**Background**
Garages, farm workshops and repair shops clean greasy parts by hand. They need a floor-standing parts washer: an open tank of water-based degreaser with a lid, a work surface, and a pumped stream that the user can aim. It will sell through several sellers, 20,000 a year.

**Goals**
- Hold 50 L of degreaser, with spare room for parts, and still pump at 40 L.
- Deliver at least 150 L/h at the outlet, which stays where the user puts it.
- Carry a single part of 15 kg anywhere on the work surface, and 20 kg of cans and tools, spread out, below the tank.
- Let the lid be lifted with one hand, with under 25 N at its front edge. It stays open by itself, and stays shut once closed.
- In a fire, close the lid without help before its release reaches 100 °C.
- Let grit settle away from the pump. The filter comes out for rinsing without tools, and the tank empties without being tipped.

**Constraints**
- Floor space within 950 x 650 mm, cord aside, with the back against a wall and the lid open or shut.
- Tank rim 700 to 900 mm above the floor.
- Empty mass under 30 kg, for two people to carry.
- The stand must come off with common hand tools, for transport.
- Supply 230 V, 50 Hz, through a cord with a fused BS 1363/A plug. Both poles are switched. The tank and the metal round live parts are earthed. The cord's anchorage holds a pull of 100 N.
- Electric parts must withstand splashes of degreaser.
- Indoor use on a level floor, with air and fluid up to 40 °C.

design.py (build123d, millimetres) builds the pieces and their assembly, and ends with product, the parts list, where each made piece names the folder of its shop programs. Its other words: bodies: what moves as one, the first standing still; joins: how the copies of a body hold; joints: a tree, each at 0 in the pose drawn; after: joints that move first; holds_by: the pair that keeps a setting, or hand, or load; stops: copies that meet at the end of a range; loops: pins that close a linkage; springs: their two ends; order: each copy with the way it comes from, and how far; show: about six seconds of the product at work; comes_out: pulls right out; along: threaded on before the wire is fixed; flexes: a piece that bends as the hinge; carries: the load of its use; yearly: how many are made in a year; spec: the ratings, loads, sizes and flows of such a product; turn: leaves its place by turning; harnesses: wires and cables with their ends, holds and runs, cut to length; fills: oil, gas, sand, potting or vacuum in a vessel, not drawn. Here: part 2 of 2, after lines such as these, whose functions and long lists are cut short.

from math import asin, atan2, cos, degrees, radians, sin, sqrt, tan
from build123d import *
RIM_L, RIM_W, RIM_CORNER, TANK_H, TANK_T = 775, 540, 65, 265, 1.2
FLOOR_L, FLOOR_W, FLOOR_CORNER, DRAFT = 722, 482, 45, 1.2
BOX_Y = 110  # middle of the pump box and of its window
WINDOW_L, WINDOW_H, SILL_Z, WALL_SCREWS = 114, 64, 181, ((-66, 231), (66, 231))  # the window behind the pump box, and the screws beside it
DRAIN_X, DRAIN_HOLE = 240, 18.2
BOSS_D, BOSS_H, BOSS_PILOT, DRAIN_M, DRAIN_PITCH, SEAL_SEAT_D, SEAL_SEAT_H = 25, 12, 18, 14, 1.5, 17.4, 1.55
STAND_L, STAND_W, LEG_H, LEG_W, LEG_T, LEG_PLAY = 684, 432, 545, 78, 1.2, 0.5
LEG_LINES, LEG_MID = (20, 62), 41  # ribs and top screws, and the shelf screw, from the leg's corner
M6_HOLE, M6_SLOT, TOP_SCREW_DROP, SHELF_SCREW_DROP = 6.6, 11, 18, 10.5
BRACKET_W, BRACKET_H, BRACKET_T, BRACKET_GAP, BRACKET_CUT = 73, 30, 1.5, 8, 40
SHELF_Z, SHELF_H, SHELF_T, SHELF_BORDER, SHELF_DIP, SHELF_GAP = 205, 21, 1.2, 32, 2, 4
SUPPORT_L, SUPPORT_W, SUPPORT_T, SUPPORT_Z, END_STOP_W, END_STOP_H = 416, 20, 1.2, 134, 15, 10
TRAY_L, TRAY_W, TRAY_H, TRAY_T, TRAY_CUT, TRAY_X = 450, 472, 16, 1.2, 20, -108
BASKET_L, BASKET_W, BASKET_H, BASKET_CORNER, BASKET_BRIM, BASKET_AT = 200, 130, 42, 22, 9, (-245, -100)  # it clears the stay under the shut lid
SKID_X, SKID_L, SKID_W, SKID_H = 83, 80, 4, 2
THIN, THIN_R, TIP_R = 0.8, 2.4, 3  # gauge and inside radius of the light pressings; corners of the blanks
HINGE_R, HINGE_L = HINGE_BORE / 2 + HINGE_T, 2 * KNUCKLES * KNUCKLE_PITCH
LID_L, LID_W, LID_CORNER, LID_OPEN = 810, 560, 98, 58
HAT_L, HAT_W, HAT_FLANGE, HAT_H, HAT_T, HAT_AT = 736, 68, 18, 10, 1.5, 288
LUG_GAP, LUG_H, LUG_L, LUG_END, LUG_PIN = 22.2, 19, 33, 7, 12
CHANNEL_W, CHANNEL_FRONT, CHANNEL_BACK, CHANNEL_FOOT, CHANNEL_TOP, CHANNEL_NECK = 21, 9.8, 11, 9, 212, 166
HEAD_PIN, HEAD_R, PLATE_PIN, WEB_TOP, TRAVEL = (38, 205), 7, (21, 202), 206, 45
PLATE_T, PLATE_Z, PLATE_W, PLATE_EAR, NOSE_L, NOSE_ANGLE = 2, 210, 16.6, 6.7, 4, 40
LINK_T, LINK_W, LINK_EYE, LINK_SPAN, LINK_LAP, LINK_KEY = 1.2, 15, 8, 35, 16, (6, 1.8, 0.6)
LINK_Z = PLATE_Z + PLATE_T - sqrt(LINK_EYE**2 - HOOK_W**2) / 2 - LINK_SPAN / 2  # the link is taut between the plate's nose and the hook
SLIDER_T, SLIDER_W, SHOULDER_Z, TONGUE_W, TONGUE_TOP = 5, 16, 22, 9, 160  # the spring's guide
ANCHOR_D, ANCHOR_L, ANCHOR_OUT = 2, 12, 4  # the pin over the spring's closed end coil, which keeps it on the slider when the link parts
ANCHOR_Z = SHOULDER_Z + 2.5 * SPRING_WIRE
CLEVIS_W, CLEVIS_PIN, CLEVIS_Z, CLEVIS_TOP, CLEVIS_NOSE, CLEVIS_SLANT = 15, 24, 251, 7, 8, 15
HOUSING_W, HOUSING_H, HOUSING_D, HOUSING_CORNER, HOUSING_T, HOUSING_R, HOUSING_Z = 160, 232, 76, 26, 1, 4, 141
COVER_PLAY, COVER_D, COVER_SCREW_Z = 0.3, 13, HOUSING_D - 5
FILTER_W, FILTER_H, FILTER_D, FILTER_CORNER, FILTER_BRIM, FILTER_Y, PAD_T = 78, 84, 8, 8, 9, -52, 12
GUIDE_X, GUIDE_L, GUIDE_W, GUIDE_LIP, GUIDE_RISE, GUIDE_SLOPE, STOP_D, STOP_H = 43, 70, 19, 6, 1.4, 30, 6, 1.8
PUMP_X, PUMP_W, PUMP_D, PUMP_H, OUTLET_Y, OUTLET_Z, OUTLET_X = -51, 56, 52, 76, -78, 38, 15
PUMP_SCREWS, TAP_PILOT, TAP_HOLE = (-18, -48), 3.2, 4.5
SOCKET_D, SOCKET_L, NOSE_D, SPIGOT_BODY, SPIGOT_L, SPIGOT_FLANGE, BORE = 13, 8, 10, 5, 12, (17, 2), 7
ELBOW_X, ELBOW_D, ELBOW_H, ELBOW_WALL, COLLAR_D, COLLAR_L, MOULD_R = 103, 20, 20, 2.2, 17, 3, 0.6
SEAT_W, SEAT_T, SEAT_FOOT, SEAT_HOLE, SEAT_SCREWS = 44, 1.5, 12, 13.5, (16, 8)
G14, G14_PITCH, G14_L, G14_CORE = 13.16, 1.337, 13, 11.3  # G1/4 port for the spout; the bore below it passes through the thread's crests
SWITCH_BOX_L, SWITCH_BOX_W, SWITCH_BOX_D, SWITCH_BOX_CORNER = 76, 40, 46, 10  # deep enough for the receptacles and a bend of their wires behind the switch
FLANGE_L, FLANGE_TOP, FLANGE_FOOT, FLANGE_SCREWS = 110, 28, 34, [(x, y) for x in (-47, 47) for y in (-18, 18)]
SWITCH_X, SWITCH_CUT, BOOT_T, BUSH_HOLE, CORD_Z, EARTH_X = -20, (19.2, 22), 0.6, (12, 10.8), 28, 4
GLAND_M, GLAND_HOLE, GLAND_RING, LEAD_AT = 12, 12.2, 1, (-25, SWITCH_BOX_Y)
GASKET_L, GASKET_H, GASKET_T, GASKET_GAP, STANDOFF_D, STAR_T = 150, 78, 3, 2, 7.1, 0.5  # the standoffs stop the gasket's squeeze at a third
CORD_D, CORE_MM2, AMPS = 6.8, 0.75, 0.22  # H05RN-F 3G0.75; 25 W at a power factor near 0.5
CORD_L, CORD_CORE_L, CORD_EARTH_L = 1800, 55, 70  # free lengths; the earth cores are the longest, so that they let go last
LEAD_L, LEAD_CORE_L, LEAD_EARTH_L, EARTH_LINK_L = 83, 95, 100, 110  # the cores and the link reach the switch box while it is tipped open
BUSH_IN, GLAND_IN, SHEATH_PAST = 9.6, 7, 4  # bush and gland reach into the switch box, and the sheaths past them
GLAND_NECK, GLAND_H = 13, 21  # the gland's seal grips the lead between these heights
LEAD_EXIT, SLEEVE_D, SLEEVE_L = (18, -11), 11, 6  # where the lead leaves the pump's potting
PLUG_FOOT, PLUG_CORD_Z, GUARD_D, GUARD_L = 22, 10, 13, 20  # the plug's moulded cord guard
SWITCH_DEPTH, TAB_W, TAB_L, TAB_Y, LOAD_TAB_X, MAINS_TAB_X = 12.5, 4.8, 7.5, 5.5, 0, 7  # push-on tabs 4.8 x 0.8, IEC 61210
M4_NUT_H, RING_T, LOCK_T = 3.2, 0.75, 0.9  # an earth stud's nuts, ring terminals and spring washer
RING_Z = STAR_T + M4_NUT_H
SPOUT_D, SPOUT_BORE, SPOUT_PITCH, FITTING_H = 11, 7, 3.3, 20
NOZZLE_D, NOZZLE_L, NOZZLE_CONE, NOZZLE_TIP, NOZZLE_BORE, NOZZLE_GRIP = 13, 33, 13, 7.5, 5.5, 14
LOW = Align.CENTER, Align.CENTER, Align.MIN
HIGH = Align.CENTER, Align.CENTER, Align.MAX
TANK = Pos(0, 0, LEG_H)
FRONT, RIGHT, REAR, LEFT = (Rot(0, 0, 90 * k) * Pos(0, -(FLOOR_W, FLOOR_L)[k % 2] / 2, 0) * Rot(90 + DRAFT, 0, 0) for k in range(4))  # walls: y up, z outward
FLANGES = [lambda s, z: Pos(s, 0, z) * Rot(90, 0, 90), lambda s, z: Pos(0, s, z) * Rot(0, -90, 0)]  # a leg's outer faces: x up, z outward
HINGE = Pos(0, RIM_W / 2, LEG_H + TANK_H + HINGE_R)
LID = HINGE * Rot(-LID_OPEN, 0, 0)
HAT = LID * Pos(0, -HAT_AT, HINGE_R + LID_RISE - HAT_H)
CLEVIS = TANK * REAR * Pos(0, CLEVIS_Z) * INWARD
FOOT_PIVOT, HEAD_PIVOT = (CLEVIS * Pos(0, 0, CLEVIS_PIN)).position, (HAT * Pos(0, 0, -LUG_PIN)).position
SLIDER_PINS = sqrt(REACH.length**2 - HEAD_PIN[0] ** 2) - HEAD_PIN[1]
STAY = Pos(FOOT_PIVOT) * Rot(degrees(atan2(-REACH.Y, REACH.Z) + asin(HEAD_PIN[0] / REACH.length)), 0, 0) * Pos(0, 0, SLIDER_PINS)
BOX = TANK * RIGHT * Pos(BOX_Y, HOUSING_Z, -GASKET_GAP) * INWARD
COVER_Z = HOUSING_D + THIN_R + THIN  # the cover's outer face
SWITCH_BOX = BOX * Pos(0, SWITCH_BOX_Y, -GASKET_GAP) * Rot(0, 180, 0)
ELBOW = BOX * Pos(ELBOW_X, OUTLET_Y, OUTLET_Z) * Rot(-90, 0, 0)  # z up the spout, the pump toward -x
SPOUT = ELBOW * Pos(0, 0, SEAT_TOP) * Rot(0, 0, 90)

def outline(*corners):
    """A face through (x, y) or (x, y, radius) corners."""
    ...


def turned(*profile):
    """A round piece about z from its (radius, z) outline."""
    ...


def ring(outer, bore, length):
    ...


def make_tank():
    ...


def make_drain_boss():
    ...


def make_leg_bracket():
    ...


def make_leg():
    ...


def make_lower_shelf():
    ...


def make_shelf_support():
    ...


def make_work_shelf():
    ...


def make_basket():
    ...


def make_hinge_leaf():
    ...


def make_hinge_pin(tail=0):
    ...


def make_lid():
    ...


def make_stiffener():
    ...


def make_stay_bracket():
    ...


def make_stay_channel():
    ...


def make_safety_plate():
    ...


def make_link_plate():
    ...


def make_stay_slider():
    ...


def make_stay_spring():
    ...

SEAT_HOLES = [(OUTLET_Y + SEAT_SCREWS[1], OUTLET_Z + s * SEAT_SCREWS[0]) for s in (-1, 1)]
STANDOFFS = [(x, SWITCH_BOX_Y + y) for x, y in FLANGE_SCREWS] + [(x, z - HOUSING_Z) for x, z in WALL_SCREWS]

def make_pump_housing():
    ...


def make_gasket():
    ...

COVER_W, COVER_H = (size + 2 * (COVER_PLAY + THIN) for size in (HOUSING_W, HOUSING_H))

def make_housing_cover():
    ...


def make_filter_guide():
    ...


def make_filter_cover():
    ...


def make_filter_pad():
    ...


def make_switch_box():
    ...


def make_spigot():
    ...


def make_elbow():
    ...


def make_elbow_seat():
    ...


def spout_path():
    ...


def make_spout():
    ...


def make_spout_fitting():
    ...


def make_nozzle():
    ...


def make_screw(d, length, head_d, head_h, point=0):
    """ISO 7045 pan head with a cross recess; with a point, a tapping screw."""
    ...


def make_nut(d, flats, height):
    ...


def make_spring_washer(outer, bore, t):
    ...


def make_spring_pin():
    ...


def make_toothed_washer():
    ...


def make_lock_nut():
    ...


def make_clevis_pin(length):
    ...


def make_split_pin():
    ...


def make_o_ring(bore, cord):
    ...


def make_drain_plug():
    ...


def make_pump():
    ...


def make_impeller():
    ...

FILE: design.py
SWITCH_TABS = [(x, y) for x in (LOAD_TAB_X, MAINS_TAB_X) for y in (-TAB_Y, TAB_Y)]


def make_switch():
    end = SWITCH_CUT[0] / 2
    with BuildPart() as switch:
        Box(21, 24, 2, align=LOW)
        Box(SWITCH_CUT[0] - 0.3, SWITCH_CUT[1] - 0.3, SWITCH_DEPTH, align=HIGH)
        with BuildSketch(Plane.XZ):  # snap wedges
            Polygon((end - 0.2, -THIN - BOOT_T), (end + 0.1, -THIN - BOOT_T), (end + 0.6, -3), (end - 0.2, -8), align=None)
            mirror(about=Plane.YZ)
        extrude(amount=5, both=True)
        with Locations((0, 0, -4.6)):
            Box(SWITCH_CUT[0] - 2.3, SWITCH_CUT[1] - 1.7, 7, align=LOW, mode=Mode.SUBTRACT)
        with Locations((0, 0, 1)):
            Cylinder(0.65, SWITCH_CUT[1] - 0.8, rotation=(90, 0, 0), mode=Mode.SUBTRACT)
        with Locations(*[(x, y, -SWITCH_DEPTH) for x, y in SWITCH_TABS]):
            Box(0.8, TAB_W, TAB_L, align=HIGH)
    return switch.part


def make_rocker():
    with BuildPart() as rocker:
        with BuildSketch(Plane.XZ):
            Circle(8.3)
            Polygon((0, 1.3), (-8.3, 2.8), (-8.3, -2), (8.3, -2), (8.3, 2.8), align=None, mode=Mode.INTERSECT)
        extrude(amount=SWITCH_CUT[1] / 2 - 1, both=True)
        Cylinder(0.6, SWITCH_CUT[1] - 0.9, rotation=(90, 0, 0))
    return rocker.part


def make_switch_boot():
    with BuildPart() as boot:  # its lip is caught between the switch's rim and the box
        Box(21 + 2 * BOOT_T, 24 + 2 * BOOT_T, 8, align=LOW)
        fillet(boot.edges().group_by(Axis.Z)[-1], 2.5)
        offset(amount=-BOOT_T, mode=Mode.SUBTRACT)
        Box(*SWITCH_CUT, BOOT_T, align=LOW, mode=Mode.SUBTRACT)
    return boot.part


def make_gland():
    with BuildPart() as gland:  # with its dome nut drawn tight on the lead
        add(turned((3.5, -GLAND_IN), (GLAND_M / 2, -GLAND_IN), (GLAND_M / 2, GLAND_NECK), (7.2, GLAND_NECK), (7.2, GLAND_H, 3),
                   (CORD_D / 2, GLAND_H), (CORD_D / 2, GLAND_NECK), (3.5, GLAND_NECK)))
        with Locations((0, 0, GLAND_RING)):
            add(make_nut(GLAND_M, 15, 4))
        with Locations((0, 0, 6)):
            add(make_nut(GLAND_M, 15, 7.5))
    return gland.part


def make_strain_relief():
    with BuildPart() as bush:
        add(turned((CORD_D / 2, -BUSH_IN), (5.1, -BUSH_IN), (6.5, -2.5), (5.9, -2.5), (5.9, 0), (CORD_D / 2, 0)))
        Box(15, BUSH_HOLE[1] - 0.2, 20, mode=Mode.INTERSECT)
        with BuildSketch():
            Circle(7.5)
            Rectangle(15, 13.2, mode=Mode.INTERSECT)
            Circle(CORD_D / 2, mode=Mode.SUBTRACT)
        extrude(amount=6.4)
    return bush.part


def make_mains_plug():
    with BuildPart() as plug:  # BS 1363/A, lying on its back; the cord leaves toward -y
        with BuildSketch():
            add(outline((-25, -PLUG_FOOT, 6), (25, -PLUG_FOOT, 6), (25, 5, 10), (10, 26, 8), (-10, 26, 8), (-25, 5, 10)))
        extrude(amount=21)
        fillet(plug.edges().group_by(Axis.Z)[0], 3)
        with Locations(Plane.XZ.offset(PLUG_FOOT)), Locations((0, PLUG_CORD_Z)):
            Cone(GUARD_D / 2, CORD_D / 2 + 1, GUARD_L, align=LOW)
        with Locations((-11.1, -8, 21), (11.1, -8, 21)):
            Box(6.35, 4, 17.7, align=LOW)
        with Locations((0, 14.2, 21)):
            Box(4, 8, 22.7, align=LOW)
    return plug.part


# ---- Places

CORNERS = [Pos(x * STAND_L / 2, y * STAND_W / 2) * Rot(0, 0, 90 * k) for k, (x, y) in enumerate(((-1, -1), (1, -1), (1, 1), (-1, 1)))]
STAND_BOLTS = [(c * f(s, LEG_H - TOP_SCREW_DROP), LEG_T + BRACKET_T) for c in CORNERS for f in FLANGES for s in LEG_LINES]
STAND_BOLTS += [(c * f(LEG_MID, SHELF_Z - SHELF_SCREW_DROP), LEG_T + SHELF_T) for c in CORNERS for f in FLANGES]
FLIP = Rot(180, 0, 0)
SUPPORT_Y = FLOOR_W / 2 - TANK_T + (SUPPORT_Z - SUPPORT_T / 2) * tan(radians(DRAFT))
TRAY_Z = LEG_H + SUPPORT_Z + TRAY_H
DRAIN = TANK * Pos(DRAIN_X, 0, -BOSS_H) * FLIP
PIN_SEATS = [(0, -SLIDER_PINS, CLEVIS_W, 20), (0, 0, CHANNEL_W, 28), (*PLATE_PIN, CHANNEL_W, 28), (*HEAD_PIN, LUG_GAP + 2 * HAT_T + 0.5, 32)]
PINS = [(STAY * Pos(width / 2, y, z) * Rot(0, 90, 0), width, length) for y, z, width, length in PIN_SEATS]
LINK = STAY * Pos(0, -CHANNEL_FRONT, LINK_Z) * Rot(90, 0, 0)
PUMP = BOX * Pos(PUMP_X, OUTLET_Y, OUTLET_Z) * Rot(-90, 0, 0)
SPIGOT = BOX * Pos(OUTLET_X + SPIGOT_FLANGE[1] / 2, OUTLET_Y, OUTLET_Z) * Rot(0, 90, 0)
FILTER = BOX * Pos(0, FILTER_Y, COVER_Z)
SWITCH = SWITCH_BOX * Pos(SWITCH_X, 0, SWITCH_BOX_D + BOOT_T)
BUSH, GLAND = SWITCH_BOX * Pos(SWITCH_BOX_L / 2, 0, CORD_Z) * Plane.YZ.location, BOX * Pos(*LEAD_AT, HOUSING_T) * Rot(0, 0, 90)
STUDS = [SWITCH_BOX * Pos(0, 0, -GASKET_GAP), SWITCH_BOX * Pos(EARTH_X, 0, SWITCH_BOX_D - THIN) * FLIP]  # earth studs of housing and switch box; z points into the box
BOX_SCREWS = [BOX * Pos(-HOUSING_W / 2, y, OUTLET_Z) * Rot(0, -90, 0) for y in PUMP_SCREWS]
BOX_SCREWS += [BOX * Pos(s * COVER_W / 2, 0, COVER_SCREW_Z) * Rot(0, 90 * s, 0) for s in (-1, 1)]
SEAT_BOLTS = [BOX * Pos(HOUSING_W / 2 + SEAT_T, *at) * Rot(0, 90, 0) for at in SEAT_HOLES]
WALL_BOLTS = [TANK * RIGHT * Pos(BOX_Y + x, z, STAR_T) for x, z in WALL_SCREWS]  # they bite bare steel through toothed washers, and so earth the tank to the housing
MOUNT_SCREWS = SEAT_BOLTS + [SWITCH_BOX * Pos(*at, THIN) for at in FLANGE_SCREWS] + WALL_BOLTS
NOZZLE = SPOUT * Plane(spout_path() @ 1, z_dir=spout_path() % 1).location * Pos(0, 0, -NOZZLE_GRIP)
PLUG = Pos(450, 480, 0) * Rot(0, 0, 150)

if __name__ == "__main__":
    leg, bracket, support, leaf, link = make_leg(), make_leg_bracket(), make_shelf_support(), make_hinge_leaf(), make_link_plate()
    m6, m6_washer, m6_nut, m4_nut = make_screw(6, 12, 12, 4.6), make_spring_washer(11.8, 6.1, 1.6), make_nut(6, 10, 5.2), make_nut(4, 7, M4_NUT_H)
    tapping, split_pin, washer, spacer = make_screw(4.2, 13, 8, 3.5, 3.4), make_split_pin(), ring(10, 5.3, 1), ring(10, 5.3, 6)
    seal, guide, toothed = make_o_ring(NOSE_D, 2), make_filter_guide(), make_toothed_washer()
    m4, m4_washer, standoff = make_screw(4, 12, 8, 3.1), make_spring_washer(7.6, 4.1, LOCK_T), ring(STANDOFF_D, 4, HOUSING_T + GASKET_GAP)
    assembly = Compound(children=[
        TANK * make_tank(),  # Tank-1
        *[c * Pos(LEG_T, LEG_T, LEG_H) * bracket for c in CORNERS],  # Leg bracket
        *[TANK * Pos(TRAY_X, 0, SUPPORT_Z) * Rot(0, 0, a) * Pos(0, -SUPPORT_Y) * support for a in (0, 180)],  # Shelf support
        TANK * Pos(DRAIN_X, 0) * make_drain_boss(),  # Drain boss-1
        DRAIN * Pos(0, 0, -SEAL_SEAT_H / 2) * make_o_ring(13, 2),  # Drain seal-1
        DRAIN * make_drain_plug(),  # Drain plug-1
        *[c * leg for c in CORNERS],  # Leg
        Pos(0, 0, SHELF_Z) * make_lower_shelf(),  # Lower shelf-1
        *[at * m6 for at, grip in STAND_BOLTS],  # Stand screw
        *[at * FLIP * Pos(0, 0, grip) * m6_washer for at, grip in STAND_BOLTS],  # Stand washer
        *[at * FLIP * Pos(0, 0, grip + 1.6) * m6_nut for at, grip in STAND_BOLTS],  # Stand nut
        Pos(TRAY_X, 0, TRAY_Z) * make_work_shelf(),  # Work shelf-1
        Pos(*BASKET_AT, TRAY_Z + SKID_H) * Rot(0, 0, 90) * make_basket(),  # Basket-1
        *[at * leaf for at in (HINGE, LID * Rot(0, 180, 0))],  # Hinge leaf
        HINGE * make_hinge_pin(),  # Hinge pin-1
        LID * Pos(0, -LID_W / 2 - THIN, HINGE_R + THIN) * make_lid(),  # Lid-1
        HAT * make_stiffener(),  # Stiffener-1
        CLEVIS * make_stay_bracket(),  # Stay bracket-1
        STAY * make_stay_channel(),  # Stay channel-1
        STAY * make_stay_slider(),  # Stay slider-1
        STAY * Pos(0, 0, SHOULDER_Z) * make_stay_spring(),  # Stay spring-1
        STAY * Pos(0, TONGUE_W / 2 + ANCHOR_OUT, ANCHOR_Z) * Rot(90, 0, 0) * make_spring_pin(),  # Anchor pin-1
        STAY * Pos(0, 0, PLATE_Z) * make_safety_plate(),  # Safety plate-1
        *[at * link for at in (LINK * Rot(0, 0, 180), LINK * Pos(0, 0, LINK_T))],  # Link plate
        PINS[0][0] * make_clevis_pin(PINS[0][2]),  # Foot pin-1
        *[at * make_clevis_pin(length) for at, width, length in PINS[1:3]],  # Channel pin
        PINS[3][0] * make_clevis_pin(PINS[3][2]),  # Head pin-1
        *[at * Pos(0, 0, -width - 1) * washer for at, width, length in PINS],  # Pin washer
        *[at * Pos(0, 0, 2.9 - length) * split_pin for at, width, length in PINS],  # Split pin
        *[STAY * Rot(0, 90 * s, 0) * Pos(0, 0, SLIDER_T / 2 + 0.25) * spacer for s in (-1, 1)],  # Spacer
        BOX * make_pump_housing(),  # Pump housing-1
        *[BOX * Pos(*at, HOUSING_T) * FLIP * standoff for at in STANDOFFS],  # Standoff
        BOX * Pos(0, 0, -(GASKET_GAP + GASKET_T) / 2) * make_gasket(),  # Gasket-1
        BOX * Pos(0, 0, COVER_Z) * make_housing_cover(),  # Housing cover-1
        *[FILTER * Rot(0, 0, a) * Pos(GUIDE_X, 0) * guide for a in (0, 180)],  # Filter guide
        FILTER * Pos(0, 0, FILTER_D - PAD_T) * make_filter_pad(),  # Filter pad-1
        FILTER * Pos(0, 0, FILTER_D + THIN) * FLIP * make_filter_cover(),  # Filter cover-1
        PUMP * make_pump(),  # Pump-1
        PUMP * make_impeller(),  # Impeller-1
        SPIGOT * make_spigot(),  # Spigot-1
        *[SPIGOT * Pos(0, 0, s * (SPIGOT_FLANGE[1] + SPIGOT_BODY + SOCKET_L) / 2) * seal for s in (-1, 1)],  # Spigot seal
        ELBOW * make_elbow(),  # Elbow-1
        ELBOW * make_elbow_seat(),  # Elbow seat-1
        SPOUT * make_spout_fitting(),  # Spout fitting-1
        SPOUT * make_spout(),  # Spout-1
        NOZZLE * make_nozzle(),  # Nozzle-1
        SWITCH_BOX * make_switch_box(),  # Switch box-1
        SWITCH * make_switch(),  # Switch-1
        SWITCH * Pos(0, 0, 1) * Rot(0, -10, 0) * make_rocker(),  # Rocker-1
        SWITCH * Pos(0, 0, -BOOT_T) * make_switch_boot(),  # Switch boot-1
        BUSH * make_strain_relief(),  # Strain relief-1
        GLAND * make_gland(),  # Gland-1
        GLAND * ring(15, GLAND_M, GLAND_RING),  # Gland seal-1
        GLAND * FLIP * Pos(0, 0, HOUSING_T) * make_nut(GLAND_M, 18, 5),  # Gland nut-1
        *[at * tapping for at in BOX_SCREWS],  # Box screw
        *[at * m4 for at in MOUNT_SCREWS],  # Mount screw
        *[at * FLIP * Pos(0, 0, SEAT_T + HOUSING_T) * make_lock_nut() for at in SEAT_BOLTS],  # Seat nut
        *[at * toothed for at in (*[bolt * FLIP for bolt in WALL_BOLTS], *STUDS)],  # Toothed washer
        *[stud * FLIP * Pos(0, 0, t) * m4 for stud, t in zip(STUDS, (HOUSING_T, THIN))],  # Earth screw
        *[stud * Pos(0, 0, z) * m4_nut for stud in STUDS for z in (STAR_T, RING_Z + 2 * RING_T + LOCK_T)],  # Earth nut
        *[stud * Pos(0, 0, RING_Z + 2 * RING_T) * m4_washer for stud in STUDS],  # Earth washer
        PLUG * make_mains_plug(),  # Mains plug-1
    ])


def spot(frame, *point):
    return list((frame * Pos(*point)).position)


def way(frame, *direction):
    return list((frame * Pos(*direction)).position - frame.position)


def copies(name, first, last=None):
    return [f"{name}-{k}" for k in range(first, (last or first) + 1)]


def put(names, direction=None, travel=0):
    return {"put": names} | ({"from": list(direction), "travel": travel} if direction else {})


def pinned(k, pin):
    """Clevis pin k goes in from the right, and gets its washer and split pin."""
    return [{"put": [pin], "path": [[40, 0, 0], OUT]}, {"put": copies("Pin washer", k), "path": [[-40, 0, 0], OUT]}, {"put": copies("Split pin", k), "in_place": "opened"}]


def bolted(first, last):
    """Stand screws go in from outside, washers and nuts from inside."""
    steps = []
    for x, y in ((1, 0), (-1, 0), (0, 1), (0, -1)):
        side = [k for k in range(first, last + 1) if Vector(way(STAND_BOLTS[k - 1][0], *UP)).dot(Vector(x, y)) > 0.9]
        steps.append(put([f"Stand screw-{k}" for k in side], (x, y, 0), 14))
        steps += [{"put": [f"Stand {name}-{k}" for k in side], "path": [[-120 * x, -120 * y, 0], [0, 0, -60], [800 * y, 800 * x, 0]]} for name in ("washer", "nut")]
    return steps


def screwed(*numbers):
    return [put(copies("Box screw", k), way(BOX_SCREWS[k - 1], 0, 0, 1), 15) for k in numbers]


def mounted(*numbers):
    return put([f"Mount screw-{k}" for k in numbers], way(MOUNT_SCREWS[numbers[0] - 1], *UP), 15)


def studded(k):
    """Earth stud k is made fast with a nut on a toothed washer."""
    return [put(copies("Earth screw", k), way(STUDS[k - 1], *DOWN), 15), *[put([name], way(STUDS[k - 1], *UP), 40) for name in (f"Toothed washer-{2 + k}", f"Earth nut-{2 * k - 1}")]]


def earthed(k):
    """A spring washer and a second nut clamp the two ring terminals on stud k."""
    return [put([name], way(STUDS[k - 1], *UP), 40) for name in (f"Earth washer-{k}", f"Earth nut-{2 * k}")]


def ring_end(k, layer, angle):
    """A crimped ring terminal on stud k, the lower (0) or the upper (1) of its two."""
    seat = STUDS[k - 1] * Pos(0, 0, RING_Z + layer * RING_T) * Rot(0, 0, angle)
    return {"on": f"Earth screw-{k}", "by": "ring M4", "at": spot(seat), "out": way(seat, *X), "row": way(seat, *UP)}


def tab_ends(x, **more):
    """Fully insulated receptacles on a pair of the switch's tabs, live below and neutral above."""
    return {name: {"on": "Switch-1", "by": f"spade {TAB_W}", "at": spot(SWITCH, x, side * TAB_Y, -SWITCH_DEPTH - TAB_L), "out": way(SWITCH, *DOWN), "row": way(SWITCH, 0, 1, 0), **more}
            for name, side in POLES}


def in_box(start, length, points, end):
    """A single core that the fitter leads through these points of the switch box."""
    return [start, length, *[spot(SWITCH_BOX, *point) for point in points], end]


def to_switch(length, points):
    """Neutral runs through the points and live through their mirror image, clear of the earth studs and of the box's joint."""
    return [in_box("sheath", length, [(x, side * y, z) for x, y, z in points], end) for end, side in POLES]


def three_core(start, *nets):
    """A rubber cord from start to the end of its sheath, and its cores from there to their terminals."""
    cores = list(zip(nets, ("L", "N", "E"), ("live", "neutral", "earth"), ("brown", "blue", "green-yellow"), (AMPS, AMPS, 0)))
    return {"cables": [{"kind": f"3x{CORE_MM2} rubber cable H05RN-F", "d": CORD_D, "from": start, "to": "sheath", "cores": [[net, pin, pin, colour, amps] for net, pin, end, colour, amps in cores]}],
            "wires": [[net, f"sheath.{pin}", f"{end}.1", f"{CORE_MM2} mm2 flex {colour}", amps] for net, pin, end, colour, amps in cores]}


def made(name, material="steel DC01", finish="#b81c2a paint", **more):
    return {name: {"folder": name.lower().replace(" ", "_"), "material": material, "finish": finish, **more}}


def bought(name, what, material=None, finish="zinc steel", **more):
    return {name: {"bought": what} | ({"material": material, "finish": finish} if material else {}) | more}


def thread(male, d, pitch, start, end):
    return [{"male": male, "d": d, "pitch": pitch, "from": [0, 0, start], "to": [0, 0, end]}]


UP, DOWN, X, OUT = (0, 0, 1), (0, 0, -1), (1, 0, 0), (0, -600, 150)
STAY_RED, A2 = "#8a1a28 paint", ("stainless steel 304", "stainless steel")
LID_SHUT = LID_OPEN + degrees(2 * HINGE_R / RIM_W)  # its front border lies on the rim
SPOUT_DOWN, LITRES = 78, 50
POLES = ("live", -1), ("neutral", 1)
PUMP_UNIT, SPOUT_UNIT = "submersible pump 230 V 25 W, at least 1.5 m of head at 150 L/h, with thermal cut-out and potted 3-core lead H05RN-F 3 x 0.75 mm2", "stay-put flexible metal coolant spout 11 x 610, bore 7, G1/4"
SWITCH_UNIT, GLAND_UNIT = "snap-in 2-pole rocker switch with lamp and clear splash boot, 230 V 6 A", "nylon cable gland M12 x 1.5 with sealing ring and locknut, on 1 mm sheet, for a lead of 3.5 to 7, IP68"

product = {
    "name": "Parts washer, 50 litres",
    "yearly": 20000,
    "pieces": {
        **made("Tank", "steel DC04"),
        **made("Leg bracket"), **made("Shelf support"), **made("Leg"), **made("Lower shelf"), **made("Work shelf", "steel HC340LA"), **made("Basket"),
        **made("Drain boss", "mild steel S235", threads=thread(False, DRAIN_M, DRAIN_PITCH, SEAL_SEAT_H - BOSS_H, TANK_T)),
        **made("Lid"), **made("Stiffener"), **made("Hinge leaf"), **made("Hinge pin", "mild steel S235", "zinc steel", set=True), **made("Stay bracket"),
        **made("Stay channel", finish=STAY_RED), **made("Stay slider", "mild steel S235", STAY_RED), **made("Safety plate", finish=STAY_RED),
        **made("Stay spring", "spring steel", "blackened steel"), **made("Link plate", "brass C260", "tin"),
        **made("Pump housing"), **made("Housing cover"), **made("Filter guide"), **made("Filter cover"), **made("Switch box"), **made("Elbow seat", "steel HC340LA"),
        **made("Filter pad", "foam", "dark grey foam"), **made("Gasket", "foam", "dark grey foam"), **made("Spigot", "PP", "black plastic"),
        **made("Elbow", "PP", "black plastic", threads=thread(False, G14, G14_PITCH, ELBOW_H - G14_L, ELBOW_H)),
        **made("Nozzle", "brass C260", "nickel plated"),
        **bought("Stand screw", "ISO7045 M6x12"), **bought("Stand nut", "ISO4032 M6"),
        **bought("Stand washer", "spring lock washer M6, DIN 127 B, 6.1 x 11.8 x 1.6", "zinc steel"),
        **bought("Drain seal", "ORING 13x2", "rubber NBR", "black rubber"), **bought("Spigot seal", "ORING 10x2", "rubber NBR", "black rubber"),
        **bought("Drain plug", "screw plug DIN910 M14x1.5, steel, hexagon head 13", "mild steel S235", threads=thread(True, DRAIN_M, DRAIN_PITCH, -2.25, -12)),
        **bought("Foot pin", "clevis pin ISO2341 B 5 x 20, 1.2 mm cross hole, zinc-plated", "free-cutting steel"),
        **bought("Channel pin", "clevis pin ISO2341 B 5 x 28, 1.2 mm cross hole, zinc-plated", "free-cutting steel"),
        **bought("Head pin", "clevis pin ISO2341 B 5 x 32, 1.2 mm cross hole, zinc-plated", "free-cutting steel"),
        **bought("Split pin", "opened split pin ISO1234 1.2 x 10, in 5 mm pin, zinc-plated steel", "mild steel"),
        **bought("Anchor pin", "slotted spring pin ISO 8752 2 x 12, heavy duty", "spring steel", "blackened steel"),
        **bought("Pin washer", "ISO7089 M5"), **bought("Spacer", "steel spacer sleeve 5.3 x 10 x 6, zinc-plated", "mild steel"),
        **bought("Pump", PUMP_UNIT, "PP", "black plastic", grams=520), **bought("Impeller", PUMP_UNIT, "PP", "black plastic", grams=40),
        **bought("Spout fitting", SPOUT_UNIT, "brass", "nickel plated", threads=thread(True, G14, G14_PITCH, 0, 1 - G14_L)),
        **bought("Spout", SPOUT_UNIT, "steel", "chrome", grams=220),
        **bought("Switch", SWITCH_UNIT, "pa66", "black plastic", grams=5.2), **bought("Rocker", SWITCH_UNIT, "pc", "red plastic", grams=1.8),
        **bought("Switch boot", SWITCH_UNIT, "silicone", "clear", grams=1),
        **bought("Gland", GLAND_UNIT, "pa6", "light grey", threads=thread(True, GLAND_M, 1.5, GLAND_RING, -GLAND_IN)), **bought("Gland seal", GLAND_UNIT, "rubber NBR", "black rubber"),
        **bought("Gland nut", GLAND_UNIT, "pa6", "light grey", threads=thread(False, GLAND_M, 1.5, 0, 5)),
        **bought("Standoff", "STANDOFF M4x3", *A2), **bought("Mount screw", "ISO7045 M4x12", *A2), **bought("Seat nut", "ISO10511 M4", *A2),
        **bought("Toothed washer", "toothed lock washer M4, DIN 6797 A, 4.3 x 8 x 0.5", *A2),
        **bought("Strain relief", "strain relief bushing, hole 12 x 10.8, round cord 6.8", "pa6", "black plastic"),
        **bought("Box screw", "TAPPING 4.2x13", *A2), **bought("Earth screw", "ISO7045 M4x12", *A2), **bought("Earth nut", "ISO4032 M4", *A2),
        **bought("Earth washer", "spring lock washer M4, DIN 127 B, 4.1 x 7.6 x 0.9", "zinc steel"),
        **bought("Mains plug", "mains plug BS 1363/A with 3 A fuse, moulded on a cord H05RN-F 3 x 0.75 mm2", "pvc", "black plastic", grams=60),
    },
    "bodies": {
        "frame": ["Tank-1"],
        "lid": ["Lid-1", "Stiffener-1", "Hinge leaf-2"],
        "channel": ["Stay channel-1", "Stay spring-1", "Safety plate-1", "Link plate-1", "Link plate-2", "Channel pin-2", "Head pin-1", *copies("Pin washer", 3, 4), *copies("Split pin", 3, 4)],
        "slider": ["Stay slider-1", "Anchor pin-1", "Channel pin-1", "Pin washer-2", "Split pin-2", "Spacer-1", "Spacer-2"],
        "spout": ["Spout-1", "Nozzle-1"],
        "filter": ["Filter cover-1", "Filter pad-1"],
        "rocker": ["Rocker-1"],
        "impeller": ["Impeller-1"],
    },
    "joins": [
        *[[name, "Tank-1", "weld"] for name in (*copies("Leg bracket", 1, 4), *copies("Shelf support", 1, 2), "Stay bracket-1", "Hinge leaf-1")],  # spot welds
        ["Drain boss-1", "Tank-1", "weld"],  # a tight TIG seam
        ["Stiffener-1", "Lid-1", "weld"], ["Hinge leaf-2", "Lid-1", "weld"], *[[name, "Housing cover-1", "weld"] for name in copies("Filter guide", 1, 2)],  # spot welds
        ["Hinge pin-1", "Hinge leaf-1", "stake"], ["Anchor pin-1", "Stay slider-1", "press"], *[[name, "Pump housing-1", "press"] for name in copies("Standoff", 1, 6)],
        ["Link plate-1", "Link plate-2", "solder"],  # bismuth alloy that melts at 74 C
        ["Nozzle-1", "Spout-1", "crimp"],  # the sleeve is rolled into the spout's grooves; it is drawn plain
        ["Switch-1", "Switch box-1", "snap"], ["Strain relief-1", "Switch box-1", "snap"],
        ["Work shelf-1", "Shelf support-1", "rests"], ["Work shelf-1", "Shelf support-2", "rests"], ["Basket-1", "Work shelf-1", "rests"],
    ],

    "joints": [
        # The spout bends any way all along its length, and friction between its wound turns holds it
        {"name": "spout", "type": "hinge", "on": "frame", "moves": "spout", "at": spot(SPOUT, 0, 0, FITTING_H), "axis": [7, -5, -4], "range": [0, SPOUT_DOWN], "flexes": "Spout-1", "holds_by": ["Spout-1", "Spout fitting-1"]},
        {"name": "lid", "type": "hinge", "on": "frame", "moves": "lid", "at": spot(HINGE), "axis": X, "range": [0, LID_SHUT], "after": {"spout": SPOUT_DOWN}},
        {"name": "stay head", "type": "hinge", "on": "lid", "moves": "channel", "at": list(HEAD_PIVOT), "axis": X},
        {"name": "stay", "type": "slide", "on": "channel", "moves": "slider", "at": spot(STAY), "axis": way(STAY, *UP), "range": [0, TRAVEL]},
        {"name": "filter", "type": "slide", "on": "frame", "moves": "filter", "at": spot(FILTER), "axis": way(FILTER, 0, 1, 0), "range": [0, 90], "comes_out": True},
        {"name": "switch", "type": "hinge", "on": "frame", "moves": "rocker", "at": spot(SWITCH, 0, 0, 1), "axis": way(SWITCH, 0, 1, 0), "range": [0, 20]},
        {"name": "pump", "type": "hinge", "on": "frame", "moves": "impeller", "at": spot(PUMP), "axis": way(PUMP, *UP)},
    ],
    "loops": [{"between": ["slider", "frame"], "at": list(FOOT_PIVOT), "axis": X}],
    "stops": [{"joint": "lid", "at": 0, "between": ["Channel pin-1", "Stay channel-1"]}, {"joint": "lid", "at": LID_SHUT, "between": ["Lid-1", "Tank-1"]}],
    "springs": [{"copy": "Stay spring-1", "from": ["slider", spot(STAY, 0, 0, SHOULDER_Z)], "to": ["channel", spot(STAY, 0, 0, PLATE_Z)]}],
    "harnesses": [
        # The cord hangs from the bush behind the rear leg and lies on the floor
        {"name": "Mains cord", "after": "Strain relief-1", **three_core("plug", "L", "N", "PE"),
         "ends": {"plug": {"on": "Mains plug-1", "by": "mould", "at": spot(PLUG, 0, -PLUG_FOOT - GUARD_L, PLUG_CORD_Z), "out": way(PLUG, 0, -1, 0)},
                  "sheath": {"by": "strip", "at": spot(BUSH, 0, 0, -BUSH_IN - SHEATH_PAST), "along": way(BUSH, *DOWN)},
                  **tab_ends(MAINS_TAB_X, after="Earth nut-4", keyed="clear covers, on the end tabs"), "earth": ring_end(2, 0, -135)},
         "holds": {"bush": {"by": "Strain relief-1", "at": spot(BUSH), "along": way(BUSH, *DOWN)}},
         "runs": [["plug", CORD_L, [590, 740, 4], [640, 800, 4], [675, 750, 4], [440, 400, 4], [385, 325, 60], [375, 285, 400], [385, 240, 690], "bush", BUSH_IN + SHEATH_PAST, "sheath"],
                  *to_switch(CORD_CORE_L, [(10, 3, 25), (1, 7, 16), (-6, 8, 8)]),
                  in_box("sheath", CORD_EARTH_L, [(8, 6, 29), (-8, 15, 28), (-17, 16, 34), (-11, 14, 40)], "earth")]},
        # From the switch box's stud to the housing's, so that earth does not depend on the flange screws
        {"name": "Earth link", "after": "Strain relief-1",
         "ends": {"box": ring_end(2, 1, 135), "housing": ring_end(1, 1, -45) | {"after": "Gasket-1"}},
         "runs": [in_box("box", EARTH_LINK_L, [(-13, -15, 40), (-21, -15, 34), (-10, -16, 28), (12, -16, 23), (26, -14, 14), (18, -13, 5)], "housing")],
         "wires": [["PE", "box.1", "housing.1", f"{CORE_MM2} mm2 flex green-yellow"]]},
        # The terminals are crimped on once the lead is through the gland, whose bore a ring does not pass
        {"name": "Pump lead", "after": "Gland nut-1", **three_core("motor", "L pump", "N pump", "PE"),
         "ends": {"motor": {"on": "Pump-1", "by": "lead", "at": spot(PUMP, *LEAD_EXIT, PUMP_H + SLEEVE_L), "out": way(PUMP, *UP)},
                  "sheath": {"by": "strip", "at": spot(GLAND, 0, 0, -GLAND_IN - SHEATH_PAST), "along": way(GLAND, *DOWN)},
                  **tab_ends(LOAD_TAB_X, fitted_in_place=True, keyed="red covers, on the middle tabs"), "earth": ring_end(1, 0, 45) | {"fitted_in_place": True}},
         "holds": {"gland": {"by": "Gland-1", "at": spot(GLAND, 0, 0, GLAND_H), "along": way(GLAND, *DOWN)}},
         "runs": [["motor", LEAD_L, "gland", GLAND_H + GLAND_IN + SHEATH_PAST, "sheath"],
                  *to_switch(LEAD_CORE_L, [(18, 5, 16), (0, 13, 21), (-22, 12, 24), (-33, 8, 16), (-27, 6, 7)]),
                  in_box("sheath", LEAD_EARTH_L, [(23, 5, 17), (14, 11, 28), (21, 13, 38), (31, 12, 30), (31, 12, 14), (22, 13, 5)], "earth")]},
    ],
    "order": [
        put(["Tank-1"]),
        put([*copies("Leg bracket", 1, 4), "Drain boss-1"], DOWN, 20),
        put(["Shelf support-1"], (0, 1, 0), 30), put(["Shelf support-2", "Stay bracket-1"], (0, -1, 0), 30),
        {"group": "lid", "steps": [
            {"group": "hinge", "steps": [put(["Hinge leaf-1"]), put(["Hinge leaf-2"], UP, 10), put(["Hinge pin-1"], X, HINGE_L)]},
            put(["Lid-1"]), put(["Stiffener-1"], way(LID, *DOWN), 40), put(["@hinge"], way(LID, *DOWN), 40),
        ]},
        put(["@lid"], UP, 30),  # the weldment is now coated and baked, before the fusible link comes near it
        {"group": "stay", "steps": [
            {"group": "link", "steps": [put(["Link plate-1"]), put(["Link plate-2"], way(LINK, *UP), 5)]},
            put(["Stay channel-1"]), {"put": ["@link"], "path": [way(STAY, 0, -1, 0), way(STAY, 0, -12, -10)]},
            {"put": ["Safety plate-1"], "path": [way(STAY, 0, 0, -0.6), way(STAY, 0, 1.2, 0), way(STAY, 0, 3, -2.5), way(STAY, 0, 60, 0)]}, *pinned(3, "Channel pin-2"),
            {"group": "strut", "steps": [put(["Stay slider-1"]), put(["Stay spring-1"], way(STAY, *UP), 150), put(["Anchor pin-1"], way(STAY, 0, 1, 0), 20)]},
            put(["@strut"], way(STAY, *DOWN), 230),  # the spring goes in at its free length, and the slider is pressed home
            put(copies("Spacer", 1, 2), way(STAY, *DOWN), 20), *pinned(2, "Channel pin-1"),
        ]},
        put(["@stay"], OUT, 600), *pinned(1, "Foot pin-1"), *pinned(4, "Head pin-1"),
        {"group": "stand", "steps": [put(["Lower shelf-1"]), put(["Leg-1", "Leg-4"], (-1, 0, 0), 90), put(["Leg-2", "Leg-3"], X, 90), *bolted(17, 24)]},
        put(["@stand"], DOWN, 40), *bolted(1, 16),
        put(["Drain seal-1"], DOWN, 10), put(["Drain plug-1"], DOWN, 15),
        {"group": "pump box", "steps": [
            {"group": "pump", "steps": [
                put(["Pump-1", "Impeller-1"]),
                {"group": "spigot", "steps": [put(["Spigot-1"]), put(["Spigot seal-1"], way(SPIGOT, *DOWN), 10), put(["Spigot seal-2"], way(SPIGOT, *UP), 10)]},
                put(["@spigot"], way(BOX, *X), 15),
            ]},
            put(["Pump housing-1"]), put(copies("Standoff", 1, 6), way(BOX, *UP), HOUSING_D), put(["@pump"], way(BOX, *UP), 70), *screwed(1, 2),
            put(["Elbow-1"], way(BOX, *X), 70), put(["Elbow seat-1"], way(ELBOW, *UP), 40), mounted(1, 2),
            {"put": copies("Seat nut", 1, 2), "path": [way(BOX, -12, 0, 0), way(BOX, 0, 40, 0), way(BOX, 0, 0, HOUSING_D)]},
            *studded(1), put(["Gland-1", "Gland seal-1"], way(BOX, *UP), HOUSING_D), put(["Gland nut-1"], way(BOX, *DOWN), 10),
            {"group": "switch box", "steps": [
                put(["Switch box-1"]), *studded(2), put(["Switch-1", "Rocker-1", "Switch boot-1"], way(SWITCH, *UP), 25),
                put(["Mains plug-1"], UP, 30), put(["Strain relief-1"], way(BUSH, *UP), 12), *earthed(2),  # the bush is closed round the cord and pushed in with it
            ]},
            put(["Gasket-1"], way(BOX, *DOWN), 15), *earthed(1),  # with the wired switch box tipped open beside the gasket
            put(["@switch box"], way(SWITCH_BOX, *UP), 20), mounted(3, 4, 5, 6),
            {"group": "cover", "steps": [put(["Housing cover-1"]), put(copies("Filter guide", 1, 2), way(BOX, *UP), 10)]},
            put(["@cover"], way(BOX, *UP), 20), *screwed(3, 4),
            {"group": "filter", "steps": [put(["Filter cover-1"]), put(["Filter pad-1"], way(BOX, *DOWN), 15)]},
            put(["@filter"], way(BOX, 0, 1, 0), 100),
        ]},
        {"put": ["@pump box"], "path": [way(BOX, 0, FLANGE_FOOT - FLANGE_TOP + 1, 0), way(BOX, 0, 0, 60), [0, -200, 0], [0, 0, 260]]},  # plug and cord go out through the window first
        put(copies("Toothed washer", 1, 2), way(SWITCH_BOX, *UP), 5), mounted(7, 8),
        {"put": ["Work shelf-1"], "turn": {"at": [0, TRAY_W / 2, TRAY_Z], "axis": X, "angle": -25}, "path": [[0, -200, 10], [0, -350, 250]]},
        {"group": "spout", "steps": [put(["Spout fitting-1", "Spout-1"]), put(["Nozzle-1"], way(NOZZLE, *UP), 20)]},
        {"put": ["@spout"], "path": [way(SPOUT, 0, 0, 15), [0, -150, 0], [0, 0, 220]]},  # screwed in on sealing tape, which is not drawn
        put(["Basket-1"], UP, 160),
    ],
    "show": [
        {"move": {"switch": 20}, "seconds": 0.3}, {"light": True, "seconds": 0.2}, {"move": {"pump": 1440}, "seconds": 1, "steady": True},
        {"move": {"switch": 0}, "light": False, "seconds": 0.3}, {"move": {"spout": SPOUT_DOWN}, "seconds": 1}, {"move": {"lid": LID_SHUT}, "seconds": 1.3},
        {"move": {"lid": 0}, "seconds": 1.3}, {"move": {"spout": 0}, "seconds": 1},
    ],
    "carries": [{"on": ["Work shelf-1"], "newtons": 150}, {"on": ["Lower shelf-1"], "newtons": 200}],
    "fills": [{"in": "Tank-1", "of": "water", "litres": LITRES}],  # water-based degreaser
    "spec": {
        "volts": 230, "watts": 25, "grams": 26200 + 1000 * LITRES, "size": [LID_L, None, None],
        "flows": [{"of": "water", "bar": 0.15, "in": spot(PUMP, 0, 4, -16), "out": spot(NOZZLE, 0, 0, NOZZLE_L - 2), "bore": 5}],
        "mates": [["Elbow-1", "G1/4 port", spot(ELBOW, 0, 0, ELBOW_H), way(ELBOW, *UP)]],
    },
}
